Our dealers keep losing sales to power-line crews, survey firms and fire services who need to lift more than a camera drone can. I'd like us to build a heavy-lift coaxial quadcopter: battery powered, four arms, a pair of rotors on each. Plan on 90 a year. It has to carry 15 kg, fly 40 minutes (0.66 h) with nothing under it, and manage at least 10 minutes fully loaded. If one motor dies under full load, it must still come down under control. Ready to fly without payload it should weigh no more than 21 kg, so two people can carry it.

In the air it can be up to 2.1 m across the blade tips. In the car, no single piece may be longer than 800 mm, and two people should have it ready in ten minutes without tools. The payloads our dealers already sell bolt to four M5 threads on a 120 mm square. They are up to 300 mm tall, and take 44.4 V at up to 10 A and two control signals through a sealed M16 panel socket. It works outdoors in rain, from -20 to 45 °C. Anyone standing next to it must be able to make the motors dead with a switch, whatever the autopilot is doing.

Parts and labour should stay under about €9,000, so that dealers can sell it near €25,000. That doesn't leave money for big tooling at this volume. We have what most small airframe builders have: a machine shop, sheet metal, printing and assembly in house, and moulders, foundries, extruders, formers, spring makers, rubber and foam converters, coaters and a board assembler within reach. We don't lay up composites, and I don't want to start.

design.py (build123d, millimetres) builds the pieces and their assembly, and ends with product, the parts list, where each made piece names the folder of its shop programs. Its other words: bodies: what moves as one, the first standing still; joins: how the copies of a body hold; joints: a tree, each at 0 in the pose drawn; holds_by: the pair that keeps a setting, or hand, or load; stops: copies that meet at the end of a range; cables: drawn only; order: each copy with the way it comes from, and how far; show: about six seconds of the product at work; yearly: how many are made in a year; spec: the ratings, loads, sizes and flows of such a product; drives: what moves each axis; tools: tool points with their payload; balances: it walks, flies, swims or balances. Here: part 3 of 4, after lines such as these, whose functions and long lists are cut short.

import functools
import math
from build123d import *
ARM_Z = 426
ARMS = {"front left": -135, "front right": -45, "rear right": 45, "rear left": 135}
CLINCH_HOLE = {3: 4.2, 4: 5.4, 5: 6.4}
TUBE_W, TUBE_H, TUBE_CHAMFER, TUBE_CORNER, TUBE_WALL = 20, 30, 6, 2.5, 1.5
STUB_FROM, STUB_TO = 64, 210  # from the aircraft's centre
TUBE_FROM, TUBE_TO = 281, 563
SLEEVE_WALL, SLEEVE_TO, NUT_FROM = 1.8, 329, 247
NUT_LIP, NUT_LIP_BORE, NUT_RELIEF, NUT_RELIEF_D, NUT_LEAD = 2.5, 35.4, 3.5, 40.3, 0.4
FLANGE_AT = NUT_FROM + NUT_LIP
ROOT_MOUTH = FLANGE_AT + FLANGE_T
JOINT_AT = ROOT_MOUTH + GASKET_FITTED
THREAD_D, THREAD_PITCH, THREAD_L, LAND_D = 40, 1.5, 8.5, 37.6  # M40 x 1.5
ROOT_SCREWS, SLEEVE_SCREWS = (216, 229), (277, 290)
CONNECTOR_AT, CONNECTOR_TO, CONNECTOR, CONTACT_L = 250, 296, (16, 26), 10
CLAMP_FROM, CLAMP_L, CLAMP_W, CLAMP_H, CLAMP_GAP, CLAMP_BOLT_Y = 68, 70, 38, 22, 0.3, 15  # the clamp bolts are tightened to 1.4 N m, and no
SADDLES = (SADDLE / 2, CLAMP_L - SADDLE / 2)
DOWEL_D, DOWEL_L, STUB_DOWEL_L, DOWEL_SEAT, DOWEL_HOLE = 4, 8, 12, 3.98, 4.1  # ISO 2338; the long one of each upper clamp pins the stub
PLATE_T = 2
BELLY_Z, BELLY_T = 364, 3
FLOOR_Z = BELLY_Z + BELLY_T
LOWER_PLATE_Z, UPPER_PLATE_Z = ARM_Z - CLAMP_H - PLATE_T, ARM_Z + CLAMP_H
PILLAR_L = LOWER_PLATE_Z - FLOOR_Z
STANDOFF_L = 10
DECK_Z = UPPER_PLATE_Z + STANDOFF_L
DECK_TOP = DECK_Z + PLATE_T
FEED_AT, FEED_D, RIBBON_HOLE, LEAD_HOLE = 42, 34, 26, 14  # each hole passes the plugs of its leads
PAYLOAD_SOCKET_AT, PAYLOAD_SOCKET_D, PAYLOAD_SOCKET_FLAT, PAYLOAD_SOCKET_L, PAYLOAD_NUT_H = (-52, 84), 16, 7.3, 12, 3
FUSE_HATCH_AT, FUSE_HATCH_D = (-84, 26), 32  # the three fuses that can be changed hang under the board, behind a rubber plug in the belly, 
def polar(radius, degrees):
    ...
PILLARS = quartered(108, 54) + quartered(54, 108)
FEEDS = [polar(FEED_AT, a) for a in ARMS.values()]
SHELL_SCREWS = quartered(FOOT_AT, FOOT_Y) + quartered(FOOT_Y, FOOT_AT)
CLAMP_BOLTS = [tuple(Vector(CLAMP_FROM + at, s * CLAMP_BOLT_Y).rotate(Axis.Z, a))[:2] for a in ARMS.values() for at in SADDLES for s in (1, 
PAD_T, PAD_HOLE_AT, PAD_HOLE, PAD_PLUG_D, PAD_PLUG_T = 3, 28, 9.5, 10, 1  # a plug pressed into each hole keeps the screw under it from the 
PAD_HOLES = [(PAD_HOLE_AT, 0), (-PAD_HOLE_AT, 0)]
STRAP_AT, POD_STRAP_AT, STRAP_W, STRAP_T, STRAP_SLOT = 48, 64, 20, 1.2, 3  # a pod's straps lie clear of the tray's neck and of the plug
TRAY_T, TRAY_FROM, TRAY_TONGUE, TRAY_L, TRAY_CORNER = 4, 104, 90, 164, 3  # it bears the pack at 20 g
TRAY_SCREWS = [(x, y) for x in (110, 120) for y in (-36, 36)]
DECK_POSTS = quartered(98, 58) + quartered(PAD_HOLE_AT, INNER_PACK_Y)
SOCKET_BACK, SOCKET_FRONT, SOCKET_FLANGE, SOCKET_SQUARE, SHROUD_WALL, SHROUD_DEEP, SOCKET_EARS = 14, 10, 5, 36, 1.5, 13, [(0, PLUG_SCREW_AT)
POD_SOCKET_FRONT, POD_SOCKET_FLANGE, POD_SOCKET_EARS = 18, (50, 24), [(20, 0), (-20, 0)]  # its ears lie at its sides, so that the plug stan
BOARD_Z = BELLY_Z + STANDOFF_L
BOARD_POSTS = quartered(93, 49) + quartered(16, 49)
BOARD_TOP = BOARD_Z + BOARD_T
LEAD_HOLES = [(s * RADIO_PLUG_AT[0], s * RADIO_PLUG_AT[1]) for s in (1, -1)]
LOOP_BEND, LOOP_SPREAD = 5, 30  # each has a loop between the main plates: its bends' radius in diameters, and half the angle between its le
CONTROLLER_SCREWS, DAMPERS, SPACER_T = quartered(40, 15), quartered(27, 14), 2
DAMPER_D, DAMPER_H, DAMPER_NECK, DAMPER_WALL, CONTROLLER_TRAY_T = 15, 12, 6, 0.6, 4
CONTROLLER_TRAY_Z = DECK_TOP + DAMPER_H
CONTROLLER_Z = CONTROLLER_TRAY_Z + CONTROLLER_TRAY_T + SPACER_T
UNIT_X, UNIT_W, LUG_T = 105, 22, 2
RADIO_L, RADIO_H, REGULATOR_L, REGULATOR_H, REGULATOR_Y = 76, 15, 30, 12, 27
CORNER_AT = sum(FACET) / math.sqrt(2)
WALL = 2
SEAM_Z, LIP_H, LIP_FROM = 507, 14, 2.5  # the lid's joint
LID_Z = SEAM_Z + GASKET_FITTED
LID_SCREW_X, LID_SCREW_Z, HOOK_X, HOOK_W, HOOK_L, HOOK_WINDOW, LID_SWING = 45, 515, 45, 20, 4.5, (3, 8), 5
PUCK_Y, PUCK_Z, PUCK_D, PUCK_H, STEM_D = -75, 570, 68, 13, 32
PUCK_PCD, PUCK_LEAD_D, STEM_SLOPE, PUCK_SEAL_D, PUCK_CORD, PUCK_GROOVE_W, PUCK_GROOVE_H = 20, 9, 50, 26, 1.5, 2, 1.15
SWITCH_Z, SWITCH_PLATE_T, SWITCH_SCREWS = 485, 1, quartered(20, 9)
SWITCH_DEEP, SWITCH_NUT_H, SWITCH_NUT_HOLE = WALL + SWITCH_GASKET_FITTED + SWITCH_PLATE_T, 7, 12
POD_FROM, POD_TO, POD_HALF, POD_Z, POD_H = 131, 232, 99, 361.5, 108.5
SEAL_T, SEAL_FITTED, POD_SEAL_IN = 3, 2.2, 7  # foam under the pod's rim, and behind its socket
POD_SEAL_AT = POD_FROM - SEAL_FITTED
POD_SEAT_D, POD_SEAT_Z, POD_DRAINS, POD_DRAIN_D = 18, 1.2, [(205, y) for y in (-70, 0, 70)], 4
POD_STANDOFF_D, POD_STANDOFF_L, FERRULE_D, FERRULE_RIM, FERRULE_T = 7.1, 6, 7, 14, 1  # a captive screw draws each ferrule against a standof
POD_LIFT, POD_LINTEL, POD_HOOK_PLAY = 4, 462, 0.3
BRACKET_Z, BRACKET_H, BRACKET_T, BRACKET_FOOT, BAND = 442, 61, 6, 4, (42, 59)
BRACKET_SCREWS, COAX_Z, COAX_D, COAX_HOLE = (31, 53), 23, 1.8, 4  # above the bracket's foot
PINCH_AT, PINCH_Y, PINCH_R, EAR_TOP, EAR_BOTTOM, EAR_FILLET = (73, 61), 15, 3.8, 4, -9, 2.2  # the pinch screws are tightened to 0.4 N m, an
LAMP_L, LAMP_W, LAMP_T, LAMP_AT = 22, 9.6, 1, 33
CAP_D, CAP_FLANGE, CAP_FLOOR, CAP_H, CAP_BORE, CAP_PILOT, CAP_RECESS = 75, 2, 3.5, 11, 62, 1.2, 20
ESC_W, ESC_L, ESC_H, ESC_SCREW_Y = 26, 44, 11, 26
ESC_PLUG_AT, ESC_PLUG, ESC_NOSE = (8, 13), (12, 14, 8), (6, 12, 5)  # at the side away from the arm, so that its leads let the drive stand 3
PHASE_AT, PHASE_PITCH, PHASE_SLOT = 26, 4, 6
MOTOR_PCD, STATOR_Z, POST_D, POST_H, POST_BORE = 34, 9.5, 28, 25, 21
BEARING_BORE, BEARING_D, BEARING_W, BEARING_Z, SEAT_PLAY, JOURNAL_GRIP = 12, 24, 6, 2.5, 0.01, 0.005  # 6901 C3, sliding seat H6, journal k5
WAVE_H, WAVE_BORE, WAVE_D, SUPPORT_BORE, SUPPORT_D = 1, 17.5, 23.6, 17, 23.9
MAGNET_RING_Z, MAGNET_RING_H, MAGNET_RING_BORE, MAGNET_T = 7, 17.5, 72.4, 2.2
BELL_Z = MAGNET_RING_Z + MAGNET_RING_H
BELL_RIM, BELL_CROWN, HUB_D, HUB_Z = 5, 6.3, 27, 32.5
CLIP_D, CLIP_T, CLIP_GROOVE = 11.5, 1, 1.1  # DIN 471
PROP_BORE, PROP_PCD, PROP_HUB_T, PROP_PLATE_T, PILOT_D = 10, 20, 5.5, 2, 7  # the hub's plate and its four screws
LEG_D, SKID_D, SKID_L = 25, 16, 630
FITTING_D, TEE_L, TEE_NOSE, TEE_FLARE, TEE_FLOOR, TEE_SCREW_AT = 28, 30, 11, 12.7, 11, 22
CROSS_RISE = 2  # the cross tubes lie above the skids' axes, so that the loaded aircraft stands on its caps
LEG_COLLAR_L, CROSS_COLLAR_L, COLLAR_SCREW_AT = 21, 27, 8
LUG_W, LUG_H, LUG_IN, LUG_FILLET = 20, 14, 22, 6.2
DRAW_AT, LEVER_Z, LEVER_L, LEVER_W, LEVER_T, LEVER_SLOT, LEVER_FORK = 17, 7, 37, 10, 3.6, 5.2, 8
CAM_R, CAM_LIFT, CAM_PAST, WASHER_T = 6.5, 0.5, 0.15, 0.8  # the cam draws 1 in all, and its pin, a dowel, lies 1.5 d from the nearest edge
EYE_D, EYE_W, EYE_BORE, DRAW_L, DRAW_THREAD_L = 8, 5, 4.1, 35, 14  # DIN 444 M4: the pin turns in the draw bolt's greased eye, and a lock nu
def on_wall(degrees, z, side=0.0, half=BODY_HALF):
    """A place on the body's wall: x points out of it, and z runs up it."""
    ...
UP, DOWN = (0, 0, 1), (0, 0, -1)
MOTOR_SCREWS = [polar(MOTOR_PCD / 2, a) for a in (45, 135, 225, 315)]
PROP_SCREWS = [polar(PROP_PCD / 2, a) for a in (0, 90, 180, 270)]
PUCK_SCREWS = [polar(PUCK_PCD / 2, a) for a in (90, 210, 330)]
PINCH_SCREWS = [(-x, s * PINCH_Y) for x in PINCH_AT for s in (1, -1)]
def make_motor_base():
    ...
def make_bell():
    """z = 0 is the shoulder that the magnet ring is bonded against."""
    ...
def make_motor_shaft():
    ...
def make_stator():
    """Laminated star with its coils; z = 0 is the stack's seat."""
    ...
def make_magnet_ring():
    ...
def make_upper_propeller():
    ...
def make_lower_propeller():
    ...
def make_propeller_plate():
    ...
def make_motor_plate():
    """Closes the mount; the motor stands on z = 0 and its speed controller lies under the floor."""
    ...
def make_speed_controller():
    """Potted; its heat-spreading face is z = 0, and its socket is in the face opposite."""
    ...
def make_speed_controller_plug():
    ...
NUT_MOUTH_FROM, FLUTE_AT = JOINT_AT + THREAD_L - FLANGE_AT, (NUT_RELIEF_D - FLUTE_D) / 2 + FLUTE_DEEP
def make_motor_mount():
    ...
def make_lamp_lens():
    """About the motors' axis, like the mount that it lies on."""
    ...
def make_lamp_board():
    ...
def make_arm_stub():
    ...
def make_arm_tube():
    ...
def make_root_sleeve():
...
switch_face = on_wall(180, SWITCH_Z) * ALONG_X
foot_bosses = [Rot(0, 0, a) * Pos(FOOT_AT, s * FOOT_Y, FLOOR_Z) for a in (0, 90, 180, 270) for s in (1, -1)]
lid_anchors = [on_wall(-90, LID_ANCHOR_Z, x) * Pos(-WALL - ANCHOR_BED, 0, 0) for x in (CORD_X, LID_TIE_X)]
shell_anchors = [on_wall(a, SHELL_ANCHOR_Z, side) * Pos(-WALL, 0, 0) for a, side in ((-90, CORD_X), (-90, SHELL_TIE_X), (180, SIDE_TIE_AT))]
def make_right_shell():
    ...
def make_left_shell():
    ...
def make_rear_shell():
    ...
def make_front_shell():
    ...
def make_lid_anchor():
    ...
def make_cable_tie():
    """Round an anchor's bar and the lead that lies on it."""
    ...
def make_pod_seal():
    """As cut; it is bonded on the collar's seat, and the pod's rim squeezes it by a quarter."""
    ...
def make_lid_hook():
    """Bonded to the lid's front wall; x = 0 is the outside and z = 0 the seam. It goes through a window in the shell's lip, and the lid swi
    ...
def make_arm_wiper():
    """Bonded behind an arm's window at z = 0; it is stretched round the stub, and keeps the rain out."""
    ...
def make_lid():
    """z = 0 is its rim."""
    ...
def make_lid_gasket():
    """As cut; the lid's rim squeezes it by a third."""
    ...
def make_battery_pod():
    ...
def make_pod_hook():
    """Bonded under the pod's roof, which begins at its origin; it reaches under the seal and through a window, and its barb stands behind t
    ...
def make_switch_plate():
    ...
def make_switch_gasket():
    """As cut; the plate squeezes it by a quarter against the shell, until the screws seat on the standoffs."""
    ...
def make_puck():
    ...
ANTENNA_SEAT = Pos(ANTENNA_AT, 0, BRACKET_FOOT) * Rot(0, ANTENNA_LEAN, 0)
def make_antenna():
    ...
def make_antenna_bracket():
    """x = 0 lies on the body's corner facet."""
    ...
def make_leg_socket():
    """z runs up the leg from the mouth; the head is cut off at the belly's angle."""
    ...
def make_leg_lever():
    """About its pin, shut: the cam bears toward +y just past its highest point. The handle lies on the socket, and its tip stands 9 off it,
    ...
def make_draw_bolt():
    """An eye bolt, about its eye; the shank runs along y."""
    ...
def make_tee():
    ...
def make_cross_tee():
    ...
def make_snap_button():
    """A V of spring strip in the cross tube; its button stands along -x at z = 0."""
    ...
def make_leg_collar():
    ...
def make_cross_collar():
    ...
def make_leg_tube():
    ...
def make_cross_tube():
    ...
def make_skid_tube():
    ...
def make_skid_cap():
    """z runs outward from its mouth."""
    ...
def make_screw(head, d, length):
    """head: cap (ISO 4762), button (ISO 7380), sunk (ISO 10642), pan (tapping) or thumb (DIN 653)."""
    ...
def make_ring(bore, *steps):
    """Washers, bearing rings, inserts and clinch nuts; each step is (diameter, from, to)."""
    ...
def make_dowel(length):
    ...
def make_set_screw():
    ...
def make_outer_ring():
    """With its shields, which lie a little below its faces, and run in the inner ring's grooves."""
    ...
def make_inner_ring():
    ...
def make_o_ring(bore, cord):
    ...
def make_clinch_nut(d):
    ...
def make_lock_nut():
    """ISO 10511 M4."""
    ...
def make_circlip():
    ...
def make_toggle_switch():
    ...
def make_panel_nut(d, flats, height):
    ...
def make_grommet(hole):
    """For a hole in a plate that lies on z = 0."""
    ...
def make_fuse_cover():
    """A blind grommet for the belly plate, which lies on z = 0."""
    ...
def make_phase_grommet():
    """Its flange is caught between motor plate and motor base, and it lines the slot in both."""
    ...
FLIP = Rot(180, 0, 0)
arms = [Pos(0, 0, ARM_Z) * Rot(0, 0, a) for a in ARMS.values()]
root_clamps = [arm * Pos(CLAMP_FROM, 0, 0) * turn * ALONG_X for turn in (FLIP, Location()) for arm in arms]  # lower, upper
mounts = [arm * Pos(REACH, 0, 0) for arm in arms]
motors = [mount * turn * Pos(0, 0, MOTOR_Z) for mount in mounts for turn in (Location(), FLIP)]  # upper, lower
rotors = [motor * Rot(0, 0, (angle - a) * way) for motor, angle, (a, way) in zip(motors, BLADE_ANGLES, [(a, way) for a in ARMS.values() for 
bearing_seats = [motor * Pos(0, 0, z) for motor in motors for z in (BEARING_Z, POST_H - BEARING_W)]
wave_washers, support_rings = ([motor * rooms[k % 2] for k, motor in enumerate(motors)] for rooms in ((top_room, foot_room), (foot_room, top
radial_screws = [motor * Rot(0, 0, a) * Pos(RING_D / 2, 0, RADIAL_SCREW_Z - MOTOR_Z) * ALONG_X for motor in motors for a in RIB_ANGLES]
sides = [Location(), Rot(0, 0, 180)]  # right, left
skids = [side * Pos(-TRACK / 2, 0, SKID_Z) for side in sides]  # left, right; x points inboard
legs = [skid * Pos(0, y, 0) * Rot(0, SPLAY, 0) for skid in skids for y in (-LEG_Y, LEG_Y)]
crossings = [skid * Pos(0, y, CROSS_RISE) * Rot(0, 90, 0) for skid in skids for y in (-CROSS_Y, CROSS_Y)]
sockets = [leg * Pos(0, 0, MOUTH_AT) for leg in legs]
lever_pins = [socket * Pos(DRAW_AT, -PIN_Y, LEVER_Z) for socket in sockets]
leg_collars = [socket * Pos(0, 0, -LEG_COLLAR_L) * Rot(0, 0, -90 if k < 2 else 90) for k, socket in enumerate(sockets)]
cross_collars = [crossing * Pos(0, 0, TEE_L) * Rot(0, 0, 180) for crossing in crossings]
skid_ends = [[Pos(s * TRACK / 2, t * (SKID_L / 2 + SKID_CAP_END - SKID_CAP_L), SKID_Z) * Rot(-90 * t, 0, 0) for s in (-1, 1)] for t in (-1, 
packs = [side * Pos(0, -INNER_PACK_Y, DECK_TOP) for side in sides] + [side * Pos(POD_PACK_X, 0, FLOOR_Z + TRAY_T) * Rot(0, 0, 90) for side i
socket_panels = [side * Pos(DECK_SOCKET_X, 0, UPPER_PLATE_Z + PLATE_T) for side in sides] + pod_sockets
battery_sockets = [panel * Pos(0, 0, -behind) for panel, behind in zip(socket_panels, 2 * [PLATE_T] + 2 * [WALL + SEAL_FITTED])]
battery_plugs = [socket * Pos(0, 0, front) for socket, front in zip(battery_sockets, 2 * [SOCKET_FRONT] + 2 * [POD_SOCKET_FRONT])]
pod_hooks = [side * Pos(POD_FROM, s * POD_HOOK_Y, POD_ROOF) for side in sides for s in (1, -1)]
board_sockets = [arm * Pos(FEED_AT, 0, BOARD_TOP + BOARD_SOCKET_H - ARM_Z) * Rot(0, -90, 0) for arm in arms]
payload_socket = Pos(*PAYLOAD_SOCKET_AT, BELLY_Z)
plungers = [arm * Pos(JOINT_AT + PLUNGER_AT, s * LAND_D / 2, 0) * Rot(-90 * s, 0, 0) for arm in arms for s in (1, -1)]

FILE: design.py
inner_dowel, outer_dowel = (Pos(0, CLAMP_H + PLATE_T, at) * Rot(90, 0, 0) for at in SADDLES)
tied_anchors = lid_anchors[1:] + shell_anchors[1:]
lid_hooks = [on_wall(-90, SEAM_Z, s * HOOK_X) for s in (-1, 1)]
wipers = [on_wall(a, ARM_Z, half=CORNER_AT) * Pos(-WALL, 0, 0) * BACK_X for a in ARMS.values()]
puck_seat = Pos(0, PUCK_Y, PUCK_Z)


def copies(piece, places, *then):
    """The piece at each place; with further places, at each of these on each of the first."""
    return [place * step * piece for place in places for step in then or [Location()]]


def spots(points, z, turn=Location()):
    return [Pos(x, y, z) * turn for x, y in points]


if __name__ == "__main__":
    button_m3x6, button_m3x8, button_m4x10 = (make_screw("button", *size) for size in ((3, 6), (3, 8), (4, 10)))
    tapping, dowel, pod_seat = make_screw("pan", 2.9, 6.5), make_dowel(DOWEL_L), POD_Z + POD_SEAT_Z
    standoff, skid_cap, washer = make_ring(3, (CLINCH_HOLE[3], 0, STANDOFF_L)), make_skid_cap(), make_ring(4.3, (9, 0, WASHER_T))
    assembly = Compound(children=[
        Pos(0, 0, BELLY_Z) * make_belly_plate(),  # Belly plate-1
        *copies(make_clinch_nut(5), spots(PAYLOAD_NUTS, FLOOR_Z)),  # Payload nut
        *copies(standoff, spots(BOARD_POSTS, BELLY_Z)),  # Board standoff
        Pos(0, 0, BOARD_Z) * make_distribution_board(),  # Distribution board-1
        *copies(make_board_socket(), board_sockets),  # Board socket
        *copies(make_stub_plug(), board_sockets),  # Stub plug
        payload_socket * make_payload_socket(),  # Payload socket-1
        payload_socket * Pos(0, 0, BELLY_T) * make_panel_nut(PAYLOAD_SOCKET_D, 19, PAYLOAD_NUT_H),  # Payload socket nut-1
        Pos(*FUSE_HATCH_AT, BELLY_Z) * make_fuse_cover(),  # Fuse cover-1
        *copies(button_m3x6, spots(BOARD_POSTS, BOARD_TOP)),  # Board screw, thread lock
        *copies(make_pillar(), spots(PILLARS, FLOOR_Z)),  # Pillar
        *copies(button_m4x10, spots(PILLARS, BELLY_Z, FLIP) + spots(PILLARS, LOWER_PLATE_Z + PLATE_T)),  # Pillar screw, thread lock
        *copies(make_battery_tray(), sides, Pos(0, 0, FLOOR_Z)),  # Battery tray
        *copies(make_clinch_nut(4), sides, *spots(TRAY_SCREWS, FLOOR_Z + TRAY_T)),  # Tray nut
        *copies(make_ring(4, (POD_STANDOFF_D, 0, POD_STANDOFF_L)), sides, *spots(POD_SCREWS, FLOOR_Z + TRAY_T, FLIP)),  # Pod standoff
        *copies(button_m4x10, spots(BELLY_TRAY_SCREWS, BELLY_Z, FLIP)),  # Tray screw, thread lock
        *copies(make_main_plate(), [Pos(0, 0, LOWER_PLATE_Z), Pos(0, 0, UPPER_PLATE_Z)]),  # Main plate
        *copies(make_grommet(FEED_D), spots(FEEDS, LOWER_PLATE_Z)),  # Feed grommet
        *copies(make_grommet(RIBBON_HOLE), [Pos(0, 0, z) for z in (LOWER_PLATE_Z, UPPER_PLATE_Z, DECK_Z)]),  # Signal grommet
        *copies(make_grommet(LEAD_HOLE), spots(LEAD_HOLES, DECK_Z)),  # Deck grommet
        *copies(make_root_clamp(), root_clamps),  # Root clamp
        *copies(dowel, [clamp * outer_dowel for clamp in root_clamps] + [clamp * inner_dowel for clamp in root_clamps[:4]]),  # Clamp dowel
        *copies(make_dowel(STUB_DOWEL_L), root_clamps[4:], inner_dowel),  # Stub dowel
        *copies(washer, spots(CLAMP_BOLTS, UPPER_PLATE_Z + PLATE_T)),  # Clamp washer
        *copies(make_screw("cap", 4, 55), spots(CLAMP_BOLTS, UPPER_PLATE_Z + PLATE_T + WASHER_T)),  # Clamp bolt, thread lock
        *copies(make_clinch_nut(4), spots(CLAMP_BOLTS, LOWER_PLATE_Z, FLIP)),  # Clamp nut
        *copies(standoff, spots(DECK_POSTS, UPPER_PLATE_Z)),  # Deck standoff
        Pos(0, 0, DECK_Z) * make_deck(),  # Deck-1
        *copies(make_clinch_nut(3), spots(DECK_NUTS, DECK_Z, FLIP)),  # Deck nut
        *copies(make_pack_stop(), pack_stops),  # Pack stop
        *copies(button_m3x6, spots(DECK_POSTS, DECK_TOP)),  # Deck screw, thread lock
        *copies(make_damper(), spots(DAMPERS, DECK_TOP + DAMPER_H / 2)),  # Damper
        Pos(0, 0, CONTROLLER_TRAY_Z) * make_controller_tray(),  # Controller tray-1
        *copies(make_ring(3.2, (6, -SPACER_T, 0)), spots(CONTROLLER_SCREWS, CONTROLLER_Z)),  # Controller spacer
        Pos(0, 0, CONTROLLER_Z) * make_flight_controller(),  # Flight controller-1
        *copies(make_screw("button", 3, 10), spots(CONTROLLER_SCREWS, CONTROLLER_TRAY_Z, FLIP)),  # Controller screw, thread lock
        Pos(UNIT_X, 0, DECK_TOP) * make_radio(),  # Radio-1
        *copies(make_regulator(), spots([(-UNIT_X, REGULATOR_Y), (-UNIT_X, -REGULATOR_Y)], DECK_TOP)),  # Regulator
        *copies(button_m3x6, spots(RADIO_SCREWS + REGULATOR_SCREWS, DECK_TOP + LUG_T)),  # Unit screw, thread lock
        *copies(make_battery_socket(), battery_sockets[:2]),  # Battery socket
        *copies(make_pod_socket(), battery_sockets[2:]),  # Pod socket
        *copies(make_socket_gasket(), pod_sockets, Pos(0, 0, -WALL - SEAL_T)),  # Socket gasket
        *copies(button_m4x10, [panel * Pos(*ear) for panel, ears in zip(socket_panels, 2 * [SOCKET_EARS] + 2 * [POD_SOCKET_EARS]) for ear in ears]),  # Socket screw, nylon patch
        *copies(make_battery_plug(), battery_plugs),  # Battery plug
        *copies(make_battery_pad(), packs),  # Battery pad
        *copies(make_pad_plug(), packs, *spots(PAD_HOLES, PAD_T)),  # Pad plug
        *copies(make_battery(), packs, Pos(0, 0, PAD_T)),  # Battery
        *copies(make_battery_strap(), packs[:2], Pos(STRAP_AT, 0, 0), Pos(-STRAP_AT, 0, 0)),  # Battery strap
        *copies(make_pod_strap(), packs[2:], Pos(POD_STRAP_AT, 0, 0), Pos(-POD_STRAP_AT, 0, 0)),  # Pod strap
        sides[0] * Pos(0, 0, FLOOR_Z) * make_right_shell(),  # Right shell-1
        sides[0] * Pos(0, 0, FLOOR_Z) * make_rear_shell(),  # Rear shell-1
        sides[1] * Pos(0, 0, FLOOR_Z) * make_left_shell(),  # Left shell-1
        sides[1] * Pos(0, 0, FLOOR_Z) * make_front_shell(),  # Front shell-1
        *copies(make_arm_wiper(), wipers),  # Arm wiper
        *copies(make_pod_seal(), sides, Pos(POD_SEAL_AT, 0, FLOOR_Z) * ALONG_X),  # Pod seal
        *copies(make_ring(3, (INSERT_D[3], -INSERT_L[3], 0)), foot_bosses, FLIP),  # Foot insert
        *copies(button_m3x8, spots(SHELL_SCREWS, BELLY_Z, FLIP)),  # Shell screw, nylon patch
        *copies(make_ring(4, (INSERT_D[4], -INSERT_L[4], 0)), lid_screws, Pos(0, 0, -LIP_FROM)),  # Lip insert
        Pos(0, 0, SEAM_Z) * make_lid_gasket(),  # Lid gasket-1
        Pos(0, 0, LID_Z) * make_lid(),  # Lid-1
        *copies(make_lid_hook(), lid_hooks),  # Lid hook
        *copies(make_lid_anchor(), lid_anchors),  # Lid anchor
        *copies(make_cable_tie(), tied_anchors),  # Cable tie
        *copies(make_screw("thumb", 4, 10), lid_screws),  # Lid screw
        *copies(make_screw("thumb", 4, 8), sides, *spots(POD_SCREWS, pod_seat - FERRULE_T, FLIP)),  # Pod screw
        puck_seat * Pos(0, 0, PUCK_GROOVE_H / 2) * make_o_ring(PUCK_SEAL_D, PUCK_CORD),  # Receiver O-ring-1
        puck_seat * make_puck(),  # Satellite receiver-1
        *copies(button_m3x8, [puck_seat], *spots(PUCK_SCREWS, -WALL, FLIP)),  # Receiver screw, nylon patch
        *copies(make_battery_pod(), sides, Pos(0, 0, POD_Z)),  # Battery pod
        *copies(make_pod_hook(), pod_hooks),  # Pod hook
        *copies(make_ring(4.3, (FERRULE_RIM, -FERRULE_T, 0), (FERRULE_D, 0, FLOOR_Z + TRAY_T - POD_STANDOFF_L - pod_seat)), sides, *spots(POD_SCREWS, pod_seat)),  # Pod ferrule
        switch_face * Pos(0, 0, -SWITCH_DEEP) * make_switch_plate(),  # Switch plate-1
        switch_face * Pos(0, 0, SWITCH_PLATE_T - SWITCH_DEEP) * make_switch_gasket(),  # Switch gasket-1
        *copies(make_ring(3, (CLINCH_HOLE[3], 0, SWITCH_DEEP)), [switch_face], *spots(SWITCH_SCREWS, -SWITCH_DEEP)),  # Switch standoff
        *copies(button_m3x6, [switch_face], *spots(SWITCH_SCREWS, 0)),  # Switch screw, nylon patch
        switch_face * Pos(0, 0, -SWITCH_DEEP) * make_toggle_switch(),  # Arming switch-1
        switch_face * Pos(0, 0, SWITCH_PLATE_T - SWITCH_DEEP) * make_panel_nut(6, 10, SWITCH_NUT_H),  # Bushing nut-1
        *copies(make_antenna_bracket(), brackets),  # Antenna bracket
        *copies(make_screw("pan", 2.9, 9.5), brackets, *[Pos(-WALL, 0, z) * BACK_X for z in BRACKET_SCREWS]),  # Bracket screw
        *copies(make_ring(COAX_D, (COAX_HOLE + 0.3, -WALL, BRACKET_T)), brackets, Pos(0, 0, COAX_Z) * ALONG_X),  # Antenna grommet
        *copies(make_antenna(), brackets, ANTENNA_SEAT),  # Antenna
        *copies(button_m3x8, brackets, ANTENNA_SEAT * Pos(0, 0, -3) * FLIP),  # Antenna screw, nylon patch
        *copies(make_arm_stub(), arms, Pos(STUB_FROM, 0, 0)),  # Arm stub
        *copies(make_root_sleeve(), arms, Pos(ROOT_MOUTH, 0, 0) * BACK_X),  # Root sleeve
        *copies(make_coupling_nut(), arms, Pos(FLANGE_AT, 0, 0) * ALONG_X),  # Coupling nut
        *copies(make_coupling_gasket(), arms, Pos(JOINT_AT, 0, 0) * BACK_X),  # Coupling gasket
        *copies(make_plunger(), plungers),  # Ball plunger
        *copies(make_arm_socket(), arms, Pos(CONNECTOR_AT, 0, 0)),  # Arm socket
        *copies(make_arm_plug(), arms, Pos(CONNECTOR_AT, 0, 0)),  # Arm plug
        *copies(make_arm_sleeve(), arms, Pos(JOINT_AT, 0, 0) * ALONG_X),  # Arm sleeve
        *copies(button_m3x8, arms, *[Pos(at, 0, TUBE_H / 2 + SLEEVE_WALL) for at in ROOT_SCREWS + SLEEVE_SCREWS]),  # Sleeve screw, nylon patch
        *copies(make_arm_tube(), arms, Pos(TUBE_FROM, 0, 0)),  # Arm tube
        *copies(make_motor_mount(), mounts),  # Motor mount
        *copies(make_screw("cap", 3, 12), mounts, *spots(PINCH_SCREWS, EAR_TOP)),  # Pinch screw, thread lock
        *copies(make_lamp_lens(), mounts),  # Lamp lens
        *copies(make_lamp_board(), mounts, Pos(LAMP_AT - LAMP_T, 0, 0) * ALONG_X),  # Lamp board
        *copies(make_motor_plate(), motors),  # Motor plate
        *copies(make_screw("sunk", 3, 8), radial_screws),  # Plate screw, thread lock
        *copies(make_speed_controller(), motors, Pos(0, 0, -CAP_FLOOR)),  # Speed controller
        *copies(make_speed_controller_plug(), motors, Pos(*ESC_PLUG_AT, -CAP_FLOOR - ESC_H)),  # Speed controller plug
        *copies(button_m3x6, motors, *spots([(0, ESC_SCREW_Y), (0, -ESC_SCREW_Y)], -CAP_FLOOR - LUG_T, FLIP)),  # Speed controller screw, thread lock
        *copies(make_phase_grommet(), motors, Pos(PHASE_AT, 0, 0)),  # Phase grommet
        *copies(make_motor_base(), motors),  # Motor base
        *copies(make_screw("sunk", 4, 10), motors, *spots(MOTOR_SCREWS, -CAP_FLOOR, FLIP)),  # Motor screw, thread lock
        *copies(make_stator(), motors, Pos(0, 0, STATOR_Z)),  # Stator
        *copies(make_outer_ring(), bearing_seats),  # Bearing outer ring
        *copies(make_inner_ring(), bearing_seats),  # Bearing inner ring
        *copies(make_ring(WAVE_BORE, (WAVE_D, 0, WAVE_H)), wave_washers),  # Wave washer
        *copies(make_ring(SUPPORT_BORE, (SUPPORT_D, 0, WAVE_H)), support_rings),  # Support ring
        *copies(make_motor_shaft(), rotors),  # Motor shaft
        *copies(make_circlip(), rotors, Pos(0, 0, BEARING_Z - CLIP_T)),  # Circlip
        *copies(make_magnet_ring(), rotors, Pos(0, 0, MAGNET_RING_Z)),  # Magnet ring
        *copies(make_bell(), rotors, Pos(0, 0, BELL_Z)),  # Bell
        *copies(make_upper_propeller(), rotors[::2], Pos(0, 0, HUB_Z)),  # Upper propeller
        *copies(make_lower_propeller(), rotors[1::2], Pos(0, 0, HUB_Z + PROP_HUB_T) * FLIP),  # Lower propeller
        *copies(make_propeller_plate(), rotors, Pos(0, 0, HUB_Z + PROP_HUB_T)),  # Propeller plate

        *copies(make_screw("button", 3, 14), rotors, *spots(PROP_SCREWS, HUB_Z + PROP_HUB_T + PROP_PLATE_T)),  # Propeller screw, thread lock
        *copies(make_leg_socket(), sockets),  # Leg socket
        *copies(make_screw("cap", 4, 12), spots(BELLY_SOCKET_SCREWS, FLOOR_Z)),  # Leg socket screw, thread lock
        *copies(make_leg_lever(), lever_pins),  # Leg lever
        *copies(make_dowel(LEVER_W), lever_pins, Pos(0, 0, -LEVER_W / 2)),  # Lever pin
        *copies(washer, sockets, *[Pos(DRAW_AT, s * LUG_W / 2, LEVER_Z) * Rot(-90 * s, 0, 0) for s in (-1, 1)]),  # Lever washer
        *copies(make_draw_bolt(), lever_pins),  # Draw bolt
        *copies(make_lock_nut(), sockets, Pos(DRAW_AT, LUG_W / 2 + WASHER_T, LEVER_Z) * Rot(-90, 0, 0)),  # Draw nut
        *copies(make_leg_tube(), legs, Pos(0, 0, TEE_FLOOR)),  # Leg tube
        *copies(make_leg_collar(), leg_collars),  # Leg collar
        *copies(make_tee(), legs),  # Tee
        *copies(make_cross_tee(), crossings),  # Cross tee
        *copies(make_snap_button(), crossings, Pos(0, 0, TEE_SCREW_AT)),  # Snap button
        *copies(make_cross_tube(), crossings[:2], Pos(0, 0, TEE_FLOOR)),  # Cross tube
        *copies(make_cross_collar(), cross_collars),  # Cross collar
        *copies(make_skid_tube(), skids, Pos(0, -SKID_L / 2, 0) * Rot(-90, 0, 0)),  # Skid tube
        *copies(tapping, legs, Pos(-FITTING_D / 2, 0, TEE_SCREW_AT) * BACK_X),  # Tee screw
        *copies(make_set_screw(), legs, Pos(0, 0, -TEE_NOSE) * FLIP),  # Tee set screw, thread lock
        *copies(button_m3x6, crossings, Pos(CROSS_RISE, 0, -TEE_NOSE) * FLIP),  # Skid screw, nylon patch
        *copies(tapping, leg_collars + cross_collars, Pos(FITTING_D / 2, 0, COLLAR_SCREW_AT) * ALONG_X),  # Collar screw
        *copies(skid_cap, skid_ends[0]),  # Front skid cap
        *copies(skid_cap, skid_ends[1]),  # Rear skid cap
    ])


# ==== The product

def made(folder, material, finish, **more):
    return {"folder": folder, "material": material, "finish": finish, **more}


def bought(name, material, finish, grams, **more):
    return {"bought": name, "material": material, "finish": finish, "grams": grams, **more}


def thread(d, start, end, male=False):
    return {"male": male, "d": d, "pitch": {3: 0.5, 4: 0.7, 6: 0.75, PAYLOAD_SOCKET_D: 1, THREAD_D: THREAD_PITCH}[d], "from": list(start), "to": list(end)}


def connector_threads(screws, top):
    return [thread(3, (at - CONNECTOR_AT, 0, top), (at - CONNECTOR_AT, 0, top - 6.5)) for at in screws]


def names(piece, count, lot=0):
    """The copies of a piece in one lot of so many."""
    return [f"{piece}-{lot * count + k + 1}" for k in range(count)]


def point(place, *at):
    return [round(v, 3) for v in (place * Pos(*at)).position]


def way(place, *along, length=1):
    return [round(v, 5) for v in (place * Pos(Vector(*along).normalized() * length)).position - place.position]


AL_6061, AL_7075, STAINLESS_304 = "aluminium 6061-T6", "aluminium 7075-T6", "stainless steel 304"
BLACK, ANODISED, BRIGHT, CARBON, RED = "#161616 plastic", "#2a2a2b anodised", "aluminium", "#58585c paint", "#e01410 anodised"
DARK_STEEL = "blackened steel"
SHELL_SIDES = ("Right", "Rear", "Left", "Front")
MOTOR_KIT = "frameless brushless outrunner motor 76 x 17.5, 24 slots, 28 poles, 135 rpm/V, 44.4 V 2000 W, varnished windings"
POD_FASTENER = "captive knurled thumb screw M4x8 with nylon patch, in a knurled press-in ferrule"
PAYLOAD_CONNECTOR = "sealed panel socket M16 x 1, keyed, 2 x 15 A and 3 signal contacts, with its nut"
SCREWS = {  # thread lock in metal; a nylon patch beside plastics, and where a screw is often turned
    "ISO7380 M3x6": ("Board screw, thread lock", "Deck screw, thread lock", "Unit screw, thread lock", "Speed controller screw, thread lock", "Skid screw, nylon patch"),
    "ISO7380 M3x8": ("Shell screw, nylon patch", "Antenna screw, nylon patch", "Sleeve screw, nylon patch", "Receiver screw, nylon patch"),
    "ISO7380 M3x10": ("Controller screw, thread lock",), "ISO7380 M3x14": ("Propeller screw, thread lock",),
    "ISO7380 M4x10": ("Pillar screw, thread lock", "Socket screw, nylon patch", "Tray screw, thread lock"),
    "ISO10642 M3x8": ("Plate screw, thread lock",), "ISO10642 M4x10": ("Motor screw, thread lock",), "ISO4762 M3x12": ("Pinch screw, thread lock",),
    "ISO4762 M4x12": ("Leg socket screw, thread lock",), "ISO4762 M4x55": ("Clamp bolt, thread lock",),
    "TAPPING 2.9x6.5": ("Tee screw", "Collar screw"), "TAPPING 2.9x9.5": ("Bracket screw",), "ISO4026 M3x4": ("Tee set screw, thread lock",),
}

pieces = {
    "Belly plate": made("belly_plate", AL_6061, ANODISED),
    "Main plate": made("main_plate", AL_6061, CARBON),
    "Deck": made("deck", AL_6061, CARBON),
    "Controller tray": made("controller_tray", STAINLESS_304, "stainless steel"),
    "Battery tray": made("battery_tray", AL_6061, CARBON),
    "Battery pad": made("battery_pad", "foam", "black foam"),
    "Root clamp": made("root_clamp", AL_6061, ANODISED),
    "Distribution board": made("distribution_board", "FR4", "green plastic"),
    **{f"{side} shell": made(f"{side.lower()}_shell", "PA12", "#161616 paint") for side in SHELL_SIDES},
    "Pack stop": made("pack_stop", "ASA", BLACK),
    "Socket gasket": made("socket_gasket", "foam", "black foam"),
    "Pod seal": made("pod_seal", "foam", "black foam"),
    "Lid": made("lid", "ASA", BLACK),
    "Lid hook": made("lid_hook", "ASA", BLACK),
    "Lid anchor": made("lid_anchor", "ASA", BLACK),
    "Arm wiper": made("arm_wiper", "foam", "black foam"),
    "Lid gasket": made("lid_gasket", "foam", "black foam"),
    "Battery pod": made("battery_pod", "ASA", BLACK),
    "Pod hook": made("pod_hook", "ASA", BLACK),
    "Switch plate": made("switch_plate", AL_6061, ANODISED),
    "Switch gasket": made("switch_gasket", "foam", "black foam"),
    "Antenna bracket": made("antenna_bracket", "PA12", BLACK),
    "Arm stub": made("arm_stub", AL_6061, CARBON),
    "Arm tube": made("arm_tube", AL_6061, CARBON),
    "Root sleeve": made("root_sleeve", AL_7075, ANODISED),
    "Arm sleeve": made("arm_sleeve", AL_7075, ANODISED, threads=[thread(THREAD_D, (0, 0, 0), (0, 0, THREAD_L), True)]),
    "Coupling nut": made("coupling_nut", AL_7075, ANODISED, threads=[thread(THREAD_D, (0, 0, NUT_MOUTH_FROM), (0, 0, NUT_RELIEF))]),
    "Coupling gasket": made("coupling_gasket", "foam", "black foam"),
    "Motor mount": made("motor_mount", AL_7075, ANODISED),
    "Lamp lens": made("lamp_lens", "PC", "clear"),
    "Lamp board": made("lamp_board", "FR4", "black plastic"),
    "Motor plate": made("motor_plate", AL_6061, ANODISED),
    "Motor base": made("motor_base", AL_6061, BRIGHT),
    "Bell": made("bell", AL_6061, BRIGHT),
    "Motor shaft": made("motor_shaft", "stainless steel 420", "stainless steel"),
    "Propeller plate": made("propeller_plate", AL_6061, CARBON),
    "Leg socket": made("leg_socket", AL_7075, ANODISED),
    "Leg lever": made("leg_lever", AL_7075, RED),
    "Leg tube": made("leg_tube", AL_6061, CARBON),
    "Cross tube": made("cross_tube", AL_6061, CARBON),
    "Skid tube": made("skid_tube", AL_7075, CARBON),
    "Tee": made("tee", AL_6061, ANODISED),
    "Cross tee": made("cross_tee", AL_6061, ANODISED),
    "Leg collar": made("leg_collar", AL_6061, ANODISED),
    "Cross collar": made("cross_collar", AL_6061, ANODISED),
    "Front skid cap": made("skid_cap", "rubber EPDM", "#f01010 rubber"),
    "Rear skid cap": made("skid_cap", "rubber EPDM", "black rubber"),
    "Stator": bought(MOTOR_KIT, "steel", "copper", 185),
    "Magnet ring": bought(MOTOR_KIT, "steel", "#2c2c2c paint", 98),
    "Upper propeller": bought("propeller 26 x 8.5 inch, carbon fibre, clockwise", "carbon fibre", CARBON, 72),
    "Lower propeller": bought("propeller 26 x 8.5 inch, carbon fibre, anticlockwise", "carbon fibre", CARBON, 72),
    "Speed controller": bought("sensorless brushless speed controller (ESC) 12S 60 A, 100 A peak, potted", "aluminium", "#24406e paint", 38),
    "Speed controller plug": bought("keyed, latching right-angle plug, 2 x 60 A and 1 signal contact", "PA6", "#e0a818 plastic", 6),
    "Battery": bought("lithium polymer battery 6S 22.2 V 17 Ah, with protection and thermistor", "plastic", "#2f4f78 plastic", 1950),
    "Battery strap": bought("hook-and-loop strap 20 x 400", "fabric", "#b02020 fabric", 7, flexible=True),
    "Pod strap": bought("hook-and-loop strap 20 x 400", "fabric", "#b02020 fabric", 7, flexible=True),
    **{name: bought(f"anti-spark panel socket with {flange} flange, 2 shrouded pins of 8 mm, keyed, 110 A, 300 A peak", "PA6", "#e0a818 plastic", 26,
                    threads=[thread(4, (x, y, 0), (x, y, -SOCKET_FLANGE)) for x, y in ears])
       for name, flange, ears in (("Battery socket", "square", SOCKET_EARS), ("Pod socket", "oblong", POD_SOCKET_EARS))},
    "Battery plug": bought("anti-spark plug, 2 sunk sleeves of 8 mm, keyed, 110 A, 300 A peak", "PA6", "#e0a818 plastic", 24),
    "Arm socket": bought("hybrid connector socket with polarising key, 2 x 100 A and 6 signal contacts, gold-plated", "PA6", "white plastic", 20,
                         threads=connector_threads(ROOT_SCREWS, TUBE_H / 2)),
    "Arm plug": bought("hybrid connector plug, 2 x 100 A and 6 signal contacts, gold-plated", "PA6", "white plastic", 30, threads=connector_threads(SLEEVE_SCREWS, CONNECTOR[1] / 2)),
    "Board socket": bought("hybrid connector socket with solder tails, latching, 2 x 100 A and 6 signal contacts, gold-plated", "PA6", "white plastic", 12),
    "Stub plug": bought("hybrid connector cable plug, latching, with pull tab, 2 x 100 A and 6 signal contacts, gold-plated", "PA6", "white plastic", 16),
    "Payload socket": bought(PAYLOAD_CONNECTOR, "brass", "nickel", 12, threads=[thread(PAYLOAD_SOCKET_D, (0, 0, 0), (0, 0, PAYLOAD_SOCKET_L), True)]),
    "Payload socket nut": bought(PAYLOAD_CONNECTOR, "brass", "nickel", 3, threads=[thread(PAYLOAD_SOCKET_D, (0, 0, 0), (0, 0, PAYLOAD_NUT_H))]),
    "Flight controller": bought("flight controller with IMU and barometer, cased, 5.3 V 3 W", "aluminium", "#e06a14 paint", 78,
                                threads=[thread(3, (x, y, 0), (x, y, 6)) for x, y in CONTROLLER_SCREWS]),
    "Satellite receiver": bought("GNSS antenna and receiver with compass, 5 V 0.5 W", "ASA", BLACK, 50, threads=[thread(3, (x, y, 0), (x, y, 7)) for x, y in PUCK_SCREWS]),
    "Radio": bought("radio unit 2.4 GHz with two antenna ports, 12 V 4 W", "aluminium", "#44484c paint", 62),
    "Regulator": bought("voltage regulator, up to 100 V in, 5.3 V 3 A out, cased", "aluminium", "#44484c paint", 22),
    "Antenna": bought("blade antenna 2.4 GHz", "ASA", BLACK, 14, threads=[thread(3, (0, 0, 0), (0, 0, 7))]),
    "Damper": bought("hollow damping ball 15 x 12.5 for 6 mm holes, 60 Shore A, 0.85 N/mm", "silicone", "black rubber", 0.6),
    "Controller spacer": bought("spacer 3.2 x 6 x 2", "aluminium", "aluminium", 0.1),
    "Pillar": bought("hexagon spacer M4 x 35, 8 across flats", "aluminium", "aluminium", 4.6,
                     threads=[thread(4, (0, 0, 0), (0, 0, 10)), thread(4, (0, 0, PILLAR_L), (0, 0, PILLAR_L - 10))]),
    "Lid screw": bought("knurled thumb screw DIN 653 M4x10, nylon patch", "stainless steel", DARK_STEEL, 6, threads=[thread(4, (0, 0, 0), (0, 0, -10), True)]),
    "Pod screw": bought(POD_FASTENER, "stainless steel", DARK_STEEL, 6, threads=[thread(4, (0, 0, 0), (0, 0, -8), True)]),
    "Pod ferrule": bought(POD_FASTENER, "stainless steel", DARK_STEEL, 1.5),
    "Draw bolt": bought("eye bolt DIN 444 B M4x35, A2, eye 4.1", "stainless steel", DARK_STEEL, 4, threads=[thread(4, (0, DRAW_L, 0), (0, DRAW_L - DRAW_THREAD_L, 0), True)]),
    "Circlip": bought("circlip DIN 471 12 x 1", "stainless spring steel", "stainless steel", 0.5, flexible=True),
    "Wave washer": bought("wave spring washer 17.5 x 23.6 x 0.25, three waves, free height 1.75, 36 N at 1", "stainless spring steel", "stainless steel", 0.4, flexible=True),
    "Support ring": bought("shim ring DIN 988 17 x 24 x 1", "stainless steel", "stainless steel", 1.7),
    "Ball plunger": bought("press-in ball plunger GN 614, 4 x 5, travel 0.8, 2.5 to 6 N", "stainless steel", "stainless steel", 0.3),
    "Snap button": bought("snap button 5 mm on a V spring for 25 mm tube, free span 32", "stainless spring steel", DARK_STEEL, 2, flexible=True),
    "Arming switch": bought("sealed miniature toggle switch, two poles, locking lever, 28 V 3 A, M6 x 0.75 bushing", "stainless steel", "stainless steel", 6,
                            threads=[thread(6, (0, 0, 0), (0, 0, 9), True)]),
    "Bushing nut": bought("sealing nut for a toggle switch, M6 x 0.75, 10 across flats", "stainless steel", DARK_STEEL, 3, threads=[thread(6, (0, 0, 0), (0, 0, SWITCH_NUT_H))]),
    "Feed grommet": bought("grommet for a 34 hole in a 2 plate", "rubber EPDM", "black rubber", 1.3),
    "Signal grommet": bought("grommet for a 26 hole in a 2 plate", "rubber EPDM", "black rubber", 1),
    "Fuse cover": bought("blind grommet for a 32 hole in a 3 plate", "rubber EPDM", "black rubber", 2.6),
    "Deck grommet": bought("grommet for a 14 hole in a 2 plate", "rubber EPDM", "black rubber", 0.5),
    "Antenna grommet": bought("silicone sleeve 4.3 x 1.8, 8 long", "silicone", "black rubber", 0.1),
    "Cable tie": bought("cable tie 2.5 x 100", "PA6", BLACK, 0.1, flexible=True),
    "Pad plug": bought("rubber disc 10 x 1", "rubber EPDM", "black rubber", 0.1),
    "Phase grommet": bought("oval grommet for a 14 x 6 slot", "silicone", "black rubber", 0.4),
    "Bearing outer ring": {"bought": "BEARING 6901"},
    "Bearing inner ring": {"bought": "BEARING 6901"},
    "Payload nut": {"bought": "CLINCH M5"}, "Tray nut": {"bought": "CLINCH M4"}, "Clamp nut": {"bought": "CLINCH M4"}, "Deck nut": {"bought": "CLINCH M3"},
    "Board standoff": {"bought": "STANDOFF M3x10"}, "Deck standoff": {"bought": "STANDOFF M3x10"}, "Pod standoff": {"bought": "STANDOFF M4x6"},
    "Foot insert": {"bought": "INSERT M3x5"}, "Lip insert": {"bought": "INSERT M4x6"},
    "Clamp washer": {"bought": "ISO7089 M4"}, "Lever washer": {"bought": "ISO7089 M4"},
    "Lever pin": {"bought": "ISO2338 4x10", "material": "stainless steel", "finish": "stainless steel"}, "Draw nut": {"bought": "ISO10511 M4", "finish": DARK_STEEL},
    "Switch screw, nylon patch": {"bought": "ISO7380 M3x6"}, "Switch standoff": {"bought": "STANDOFF M3x6"},
    "Clamp dowel": {"bought": "ISO2338 4x8"}, "Stub dowel": {"bought": "ISO2338 4x12"}, "Receiver O-ring": {"bought": "ORING 26x1.5"},
    **{name: {"bought": size, "finish": DARK_STEEL} for size, uses in SCREWS.items() for name in uses},
}

ROTOR_NAMES = [f"{arm} {level} rotor" for arm in ARMS for level in ("upper", "lower")]
LEVER_NAMES = [f"{leg} leg lever" for leg in ("front left", "rear left", "rear right", "front right")]
PROPELLERS = [f"{level} propeller-{k + 1}" for k in range(4) for level in ("Upper", "Lower")]
RIGHT_SHELL, REAR_SHELL, LEFT_SHELL, FRONT_SHELL = SHELL_PANELS = [f"{side} shell-1" for side in SHELL_SIDES]
PACK_SOCKETS = names("Battery socket", 2) + names("Pod socket", 2)
PACK_STRAPS = [names(strap, 2, k) for strap in ("Battery strap", "Pod strap") for k in range(2)]

# The coupling nuts, thumb screws and the switch's toggle are worked by hand, and arms, gear, lid, pods and packs come off; all count to the frame
bodies = {
    "frame": ["Belly plate-1"],
    **{rotor: [f"{piece}-{k + 1}" for piece in ("Bell", "Magnet ring", "Motor shaft", "Circlip", "Propeller plate")] + [PROPELLERS[k]]
       + names("Bearing inner ring", 2, k) + names("Propeller screw, thread lock", 4, k) for k, rotor in enumerate(ROTOR_NAMES)},
    **{lever: [f"Leg lever-{k + 1}", f"Lever pin-{k + 1}"] for k, lever in enumerate(LEVER_NAMES)},
}


def joined(how, host, guests):
    return [[guest, host, how] for guest in guests]


# The root clamps grip the stubs by their bolts, the cross tees are held on the skids by a screw each, and the cross tubes in them by their buttons; none is bonded
joins = [
    *joined("press", "Belly plate-1", names("Payload nut", 4) + names("Board standoff", 8)),
    *joined("press", "Main plate-1", names("Clamp nut", 16)), *joined("press", "Main plate-2", names("Deck standoff", 8)),
    *joined("solder", "Distribution board-1", names("Board socket", 4)),
    *joined("glue", RIGHT_SHELL, [FRONT_SHELL, REAR_SHELL, "Arm wiper-2", "Arm wiper-3", "Pod seal-1", "Socket gasket-1"]), ["Antenna grommet-1", RIGHT_SHELL, "press"],
    *joined("glue", LEFT_SHELL, [FRONT_SHELL, REAR_SHELL, "Arm wiper-1", "Arm wiper-4", "Pod seal-2", "Socket gasket-2"]), ["Antenna grommet-2", LEFT_SHELL, "press"],
    *joined("glue", "Lid gasket-1", SHELL_PANELS), *joined("press", REAR_SHELL, names("Lip insert", 2)),
    *[join for k, panel in enumerate(SHELL_PANELS) for join in joined("press", panel, names("Foot insert", 2, k))],
    ["Cable tie-1", "Lid anchor-2", "tie"], ["Cable tie-2", FRONT_SHELL, "tie"], ["Cable tie-3", LEFT_SHELL, "tie"],
    *joined("press", "Switch plate-1", names("Switch standoff", 4)), ["Switch gasket-1", "Switch plate-1", "glue"],
    *joined("glue", "Deck-1", names("Battery pad", 2) + names("Pack stop", 6)), *joined("glue", "Lid-1", names("Lid hook", 2) + names("Lid anchor", 2)),
    *joined("press", "Deck-1", names("Deck nut", 6)), *joined("snap", "Deck-1", names("Damper", 4)), *joined("snap", "Controller tray-1", names("Damper", 4)),
]
for k in range(2):
    joins += [[f"Antenna grommet-{k + 1}", f"Antenna bracket-{k + 1}", "press"], *joined("press", f"Battery pod-{k + 1}", names("Pod ferrule", 2, k)),
              *joined("glue", f"Battery pod-{k + 1}", names("Pod hook", 2, k)),
              *joined("press", f"Battery tray-{k + 1}", names("Tray nut", 4, k) + names("Pod standoff", 2, k)), [f"Battery pad-{k + 3}", f"Battery tray-{k + 1}", "glue"],
              *joined("glue", f"Skid tube-{k + 1}", names("Tee", 2, k)), *joined("press", f"Skid tube-{k + 1}", [f"Front skid cap-{k + 1}", f"Rear skid cap-{k + 1}"]),
              *joined("glue", f"Cross tube-{k + 1}", [f"Cross collar-{1 + k}", f"Cross collar-{4 - k}"])]
for k in range(4):
    n = k + 1
    joins += [[f"Root sleeve-{n}", f"Arm stub-{n}", "glue"], *joined("glue", f"Arm sleeve-{n}", [f"Arm tube-{n}", f"Coupling gasket-{n}"]), [f"Motor mount-{n}", f"Arm tube-{n}", "clamp"],
              *joined("press", f"Arm sleeve-{n}", names("Ball plunger", 2, k)), [f"Stub plug-{n}", f"Board socket-{n}", "press"],
              [f"Clamp dowel-{n + 8}", f"Root clamp-{n}", "press"], [f"Stub dowel-{n}", f"Root clamp-{n + 4}", "press"],
              [f"Lamp lens-{n}", f"Motor mount-{n}", "glue"], [f"Lamp board-{n}", f"Lamp lens-{n}", "glue"],
              *joined("glue", f"Leg tube-{n}", [f"Tee-{n}", f"Leg collar-{n}"]), [f"Leg socket-{n}", f"Leg tube-{n}", "clamp"], [f"Snap button-{n}", f"Cross tee-{n}", "snap"],
              [f"Lever pin-{n}", f"Leg lever-{n}", "press"],
              [f"Battery plug-{n}", PACK_SOCKETS[k], "press"], *joined("tie", f"Battery-{n}", PACK_STRAPS[k]),
              *joined("press", f"Battery pad-{n}", names("Pad plug", 2, k))]
for k in range(8):
    n = k + 1
    joins += [[f"Stator-{n}", f"Motor base-{n}", "glue"], [f"Magnet ring-{n}", f"Bell-{n}", "glue"], [f"Motor shaft-{n}", f"Bell-{n}", "press"],
              [f"Circlip-{n}", f"Motor shaft-{n}", "snap"], *joined("press", f"Motor shaft-{n}", names("Bearing inner ring", 2, k)),
              [f"Speed controller plug-{n}", f"Speed controller-{n}", "press"], [f"Clamp dowel-{n}", f"Root clamp-{n}", "press"]]


def put(copies_, place=None, along=UP, travel=30):
    copies_ = [copies_] if isinstance(copies_, str) else copies_
    return {"put": copies_, "from": way(place or Location(), *along), "travel": travel}


def first(copy):
    return {"put": [copy]}


def group(name, *steps):
    return {"group": name, "steps": list(steps)}


def motor_steps(k):
    """A motor on its plate, with the speed controller behind it. Each bearing is pressed by its inner ring, and slides in the base."""
    n, motor = k + 1, motors[k]
    foot, top = ([outer, inner] for outer, inner in zip(names("Bearing outer ring", 2, k), names("Bearing inner ring", 2, k)))
    under_top, behind_foot = (f"Wave washer-{n}", f"Support ring-{n}")[::-1 if k % 2 else 1]
    return [
        group(f"rotor {n}", first(f"Bell-{n}"), put(f"Magnet ring-{n}", motor, DOWN, 10), put(f"Motor shaft-{n}", motor, UP, 40), put(top, motor, DOWN, 30)),
        group(f"drive {n}", first(f"Motor base-{n}"), put(f"Stator-{n}", motor, UP, 25), put(under_top, motor, UP, 15), put(f"@rotor {n}", motor, UP, 30), put(behind_foot, motor, DOWN, 15),
              put(foot, motor, DOWN, 15), put(f"Circlip-{n}", motor, DOWN, 8), put(f"Phase grommet-{n}", motor, DOWN, 10), put(f"Motor plate-{n}", motor, DOWN, 10),
              put(names("Motor screw, thread lock", 4, k), motor, DOWN, 20), put(f"Speed controller-{n}", motor, DOWN, 15),
              put(names("Speed controller screw, thread lock", 2, k), motor, DOWN, 15), put(f"Speed controller plug-{n}", motor, DOWN, 10))]


def arm_steps(k):
    """The plug's leads are drawn through the tube into the open ring; lamp and drives are plugged to them as they go in."""
    n, arm, out, back = k + 1, arms[k], (1, 0, 0), (-1, 0, 0)
    radial = [put(name, place, UP, 12) for name, place in zip(names("Plate screw, thread lock", 8, k), radial_screws[8 * k:])]
    return [
        *motor_steps(2 * k), *motor_steps(2 * k + 1),
        group(f"lamp {n}", first(f"Lamp lens-{n}"), put(f"Lamp board-{n}", arm, back, 10)),
        group(f"spigot {n}", first(f"Arm sleeve-{n}"), put(f"Coupling gasket-{n}", arm, back, 45),
              *[put(name, place, UP, 10) for name, place in zip(names("Ball plunger", 2, k), plungers[2 * k:])]),
        group(f"arm {n}", first(f"Arm tube-{n}"), put(f"@spigot {n}", arm, back, 55), put(f"Arm plug-{n}", arm, back, 90), put(names("Sleeve screw, nylon patch", 4, k)[2:], arm, UP, 12),
              put(f"Motor mount-{n}", arm, out, 55), put(names("Pinch screw, thread lock", 4, k), arm, UP, 25),
              put(f"@lamp {n}", arm, out, 15), put(f"@drive {2 * n - 1}", arm, UP, 35), put(f"@drive {2 * n}", arm, DOWN, 35), *radial),
        put(f"@arm {n}", arm, out, 60)]


def clamp_steps(k):
    dowels = [f"Clamp dowel-{k + 1}", f"Clamp dowel-{k + 9}" if k < 4 else f"Stub dowel-{k - 3}"]
    return [group(f"clamp {k + 1}", first(f"Root clamp-{k + 1}"), put(dowels, root_clamps[k], (0, 1, 0), 14)), put(f"@clamp {k + 1}", None, UP, 130)]


def stub_steps(k):
    """The finished lead goes into the sleeve plug first. That plug goes ahead of the stub through the shell's window, and down through the feed hole into the board."""
    n, arm = k + 1, arms[k]
    return [group(f"stub {n}", first(f"Arm stub-{n}"), put(f"Root sleeve-{n}", arm, (1, 0, 0), 40), put(f"Arm socket-{n}", arm, (1, 0, 0), 50),
                  put(f"Coupling nut-{n}", arm, (-1, 0, 0), 210), put(names("Sleeve screw, nylon patch", 4, k)[:2], arm, UP, 12)),
            put(f"@stub {n}", arm, (1, 0, 0), 100), put(f"Stub plug-{n}", None, UP, 150)]


def socket_steps(k):
    """The lever's pin is pressed through fork and eye with a shim beside the eye, so that the cheeks don't close."""
    n, socket, (near, far) = k + 1, sockets[k], names("Lever washer", 2, k)
    return [group(f"lever {n}", first(f"Leg lever-{n}"), put(f"Draw bolt-{n}", socket, (0, 1, 0), 15), put(f"Lever pin-{n}", socket, UP, 12)),
            group(f"leg lock {n}", first(f"Leg socket-{n}"), put(near, socket, (0, -1, 0), 15), put(f"@lever {n}", socket, (0, -1, 0), 35),
                  put(far, socket, (0, 1, 0), 15), put(f"Draw nut-{n}", socket, (0, 1, 0), 15)),
            put(f"@leg lock {n}", None, DOWN, 15), put(names("Leg socket screw, thread lock", 3, (0, 1, 3, 2)[k]))]


def gear_steps(side):
    """A skid with its two legs, pushed up into the sockets."""
    steps = [first(f"Skid tube-{side + 1}")]
    for k, end in ((2 * side, -1), (2 * side + 1, 1)):
        n = k + 1
        steps += [put(f"Tee-{n}", skids[side], (0, end, 0), 260), put(f"Tee set screw, thread lock-{n}", legs[k], DOWN, 10),
                  put(f"Leg tube-{n}", legs[k], UP, 25), put(f"Tee screw-{n}", legs[k], (-1, 0, 0), 10),
                  put(f"Leg collar-{n}", legs[k], UP, 55), put(f"Collar screw-{n}", leg_collars[k], (1, 0, 0), 10)]
    return [group(f"gear {side + 1}", *steps), put(f"@gear {side + 1}", legs[2 * side], DOWN, 35)]


def cross_steps(end):
    """A cross tube with its tees, slid onto both skids. In the field the tees stay on them: buttons pressed and levers open, the gears draw off and apart."""
    steps, pair = [first(f"Cross tube-{end + 1}")], (end, 3 - end)
    for k in pair:
        steps += [put(f"Cross collar-{k + 1}", crossings[k], DOWN, 50), put(f"Snap button-{k + 1}", crossings[k], DOWN, 50),
                  put(f"Collar screw-{k + 5}", None, UP, 10), put(f"Cross tee-{k + 1}", crossings[k], DOWN, 25)]
    return [group(f"cross member {end + 1}", *steps), put(f"@cross member {end + 1}", None, (0, 2 * end - 1, 0), 160),
            *[put(f"Skid screw, nylon patch-{k + 1}", crossings[k], DOWN, 10) for k in pair]]


def pad_steps(k):
    return [put(f"Battery pad-{k + 1}", None, UP, 80 if k < 2 else 10), put(names("Pad plug", 2, k), None, UP, 80 if k < 2 else 10)]


def pack_steps(k):
    return [put(f"Battery-{k + 1}", sides[k % 2], UP if k < 2 else (1, 0, 0), 90), {"put": PACK_STRAPS[k], "in_place": "threaded"}]


def pod_steps(k):
    """The pod is slid over its pack low, and lifted onto its hooks."""
    return [{"put": [f"@pod {k + 1}"], "path": [[0, 0, -POD_LIFT], way(sides[k], 1, 0, 0, length=120)]},
            *[put([f"Pod ferrule-{n}", f"Pod screw-{n}"], None, DOWN, 12) for n in (2 * k + 1, 2 * k + 2)]]


def battery_socket_steps(k):
    """It is on the board's leads already, and is brought from the bay to its place behind the panel."""
    socket, name, screws = battery_sockets[k], PACK_SOCKETS[k], names("Socket screw, nylon patch", 2, k)
    if k < 2:
        return [{"put": [name], "path": [way(socket, 1, 0, 0, length=28), [0, 0, 110]]}, put(screws, socket, UP, 85)]
    return [{"put": [name], "path": [way(socket, *DOWN, length=POD_SOCKET_FRONT + 5), [0, 0, 110]]}, put(screws, socket, UP, 15)]


def side_panel_steps(k):
    """While it lies open on the bench, it gets the gasket of its pod's socket and the sleeve for its antenna's lead."""
    return [group(f"side panel {k + 1}", first((RIGHT_SHELL, LEFT_SHELL)[k]), put(f"Socket gasket-{k + 1}", pod_sockets[k], DOWN, 20),
                  put(f"Antenna grommet-{k + 1}", brackets[k], (1, 0, 0), 12))]


def shell_steps():
    """The panels are bonded in a jig, and get their inserts, the wipers and the pods' seals."""
    return [first("@side panel 1"), put(REAR_SHELL, None, (0, 1, 0), 15), {"put": ["@side panel 2"], "path": [[0, -4, 0], [-30, 0, 0]]}, put(FRONT_SHELL, None, (0, -1, 0), 15),
            put(names("Foot insert", 8), None, DOWN, 10), put(names("Lip insert", 2), lid_screws[0], UP, 10),
            *[{"put": [f"Arm wiper-{k + 1}"], "path": [way(wiper, *UP, length=15), [0, 0, 130]]} for k, wiper in enumerate(wipers)],
            *[put(f"Pod seal-{k + 1}", side, (1, 0, 0), 15) for k, side in enumerate(sides)]]


def propeller_steps(k):
    return [put(PROPELLERS[k], motors[k], UP, 25), put(f"Propeller plate-{k + 1}", motors[k], UP, 10), put(names("Propeller screw, thread lock", 4, k), motors[k], UP, 20)]


def each(steps, count):
    return [step for k in range(count) for step in steps(k)]


order = [
    first("Belly plate-1"), put(names("Payload nut", 4)), put(names("Board standoff", 8), None, DOWN),
    *each(lambda k: [group(f"tray {k + 1}", first(f"Battery tray-{k + 1}"), put(names("Tray nut", 4, k) + names("Pod standoff", 2, k))), put(f"@tray {k + 1}"),
                     put(names("Tray screw, thread lock", 4, k), None, DOWN)], 2),
    *each(socket_steps, 4),
    put(names("Pillar", 8)), put(names("Pillar screw, thread lock", 8), None, DOWN), put("Payload socket-1", None, DOWN), put("Payload socket nut-1"),
    group("board", first("Distribution board-1"), put(names("Board socket", 4))), put("@board", None, UP, 40), put(names("Board screw, thread lock", 8)), put("Fuse cover-1", None, DOWN, 10),
    *each(gear_steps, 2), *each(cross_steps, 2), put(names("Front skid cap", 2), None, (0, -1, 0), 35), put(names("Rear skid cap", 2), None, (0, 1, 0), 35),
    *each(side_panel_steps, 2), group("shell", *shell_steps()), put("@shell", None, UP, 50), put(names("Shell screw, nylon patch", 8), None, DOWN, 10),
    group("lower plate", first("Main plate-1"), put(names("Clamp nut", 16), None, DOWN), put([*names("Feed grommet", 4), "Signal grommet-1"])),
    put("@lower plate", None, UP, 140), put(names("Pillar screw, thread lock", 8, 1), None, UP, 130),
    *each(clamp_steps, 4), *each(stub_steps, 4), *each(lambda k: clamp_steps(k + 4), 4),
    group("upper plate", first("Main plate-2"), put(names("Deck standoff", 8), None, DOWN), put("Signal grommet-2")), put("@upper plate", None, UP, 90),
    put(names("Clamp washer", 16), None, UP, 90), put(names("Clamp bolt, thread lock", 16), None, UP, 140), *each(battery_socket_steps, 4),
    *each(lambda k: [group(f"antenna {k + 1}", first(f"Antenna bracket-{k + 1}"), put(f"Antenna-{k + 1}", brackets[k] * ANTENNA_SEAT, UP, 65),
                           put(f"Antenna screw, nylon patch-{k + 1}", brackets[k] * ANTENNA_SEAT, DOWN, 12)),
                     put(f"@antenna {k + 1}", brackets[k], (1, 0, 0), 20), put(names("Bracket screw", 2, k), brackets[k], (-1, 0, 0), 15)], 2),
    group("switch plate", first("Switch plate-1"), put(names("Switch standoff", 4), switch_face, DOWN, 10), put("Switch gasket-1", switch_face, UP, 10)),
    {"put": ["@switch plate"], "path": [way(switch_face, *DOWN, length=7), [0, 0, 60]]}, put(names("Switch screw, nylon patch", 4), switch_face, UP, 10),
    group("autopilot", first("Controller tray-1"), put(names("Controller spacer", 4)), put("Flight controller-1"), put(names("Controller screw, thread lock", 4), None, DOWN)),
    group("avionics", first("Deck-1"), put(names("Deck nut", 6), None, DOWN), put([*names("Deck grommet", 2), "Signal grommet-3"]), put(names("Pack stop", 6)),
          put(names("Damper", 4)), put("@autopilot"), put(["Radio-1", *names("Regulator", 2)]), put(names("Unit screw, thread lock", 6))),
    put("@avionics", None, UP, 90), put(names("Deck screw, thread lock", 8), None, UP, 75),
    put("Arming switch-1", switch_face, DOWN, 25), put("Bushing nut-1", switch_face, UP, 20),
    *each(pad_steps, 4), put("Lid gasket-1"), {"put": names("Cable tie", 3)[1:], "in_place": "tied"},
    *each(lambda k: [group(f"pod {k + 1}", first(f"Battery pod-{k + 1}"), put(names("Pod hook", 2, k), sides[k], (-1, 0, 0), 25))], 2),
    group("lid", first("Lid-1"), put(names("Lid hook", 2), None, DOWN, 40), {"put": names("Lid anchor", 2), "path": [[0, 3, 0], [0, 0, -40]]},
          put("Receiver O-ring-1"), put("Satellite receiver-1"), put(names("Receiver screw, nylon patch", 3), None, DOWN, 70), {"put": ["Cable tie-1"], "in_place": "tied"}),
    # Arms and propellers go on a dead aircraft; in between, the drives and the stop loop are tried on a bench supply with a current limit
    *each(arm_steps, 4), *each(propeller_steps, 8),
    # The packs are plugged in last, with the arming switch at safe; only the covers follow
    *each(pack_steps, 4), *[put(f"Battery plug-{k + 1}", plug, UP, 70) for k, plug in enumerate(battery_plugs)], *each(pod_steps, 2),

    {"put": ["@lid"], "turn": {"at": point(lid_hooks[0], -LIP_FROM - 1, 0, HOOK_WINDOW[0] + 1), "axis": [1, 0, 0], "angle": LID_SWING}, "path": [[0, -HOOK_L, 0], [0, 0, 60]]},
    put(names("Lid screw", 2), lid_screws[0], UP, 14),
]


def cable(d, colour, place, *through):
    return {"d": d, "finish": f"{colour} rubber", "through": [["frame", point(place, *at), way(place, *along)] for at, along in through]}


def service_loop(x, degrees, d):
    """From the flight controller down through deck and upper plate, round a level loop that points this way, and on down: slack for the deck to come off."""
    r, half = LOOP_BEND * d, 90 + LOOP_SPREAD
    place, centre = Pos(x, 0, ARM_Z) * Rot(0, 0, degrees), Vector(r / math.sin(math.radians(LOOP_SPREAD)), 0)
    level = [(polar(r, -LOOP_SPREAD), -LOOP_SPREAD), *[(tuple(centre + polar(r, a))[:2], a + 90) for a in (-half, -half / 3, half / 3, half)], (polar(r, LOOP_SPREAD), 180 + LOOP_SPREAD)]
    return [((x, 0, CONTROLLER_Z), DOWN), ((x, 0, ARM_Z + r), DOWN), *[(point(place, *at), way(place, *polar(1, heading))) for at, heading in level], ((x, 0, ARM_Z - r), DOWN)]
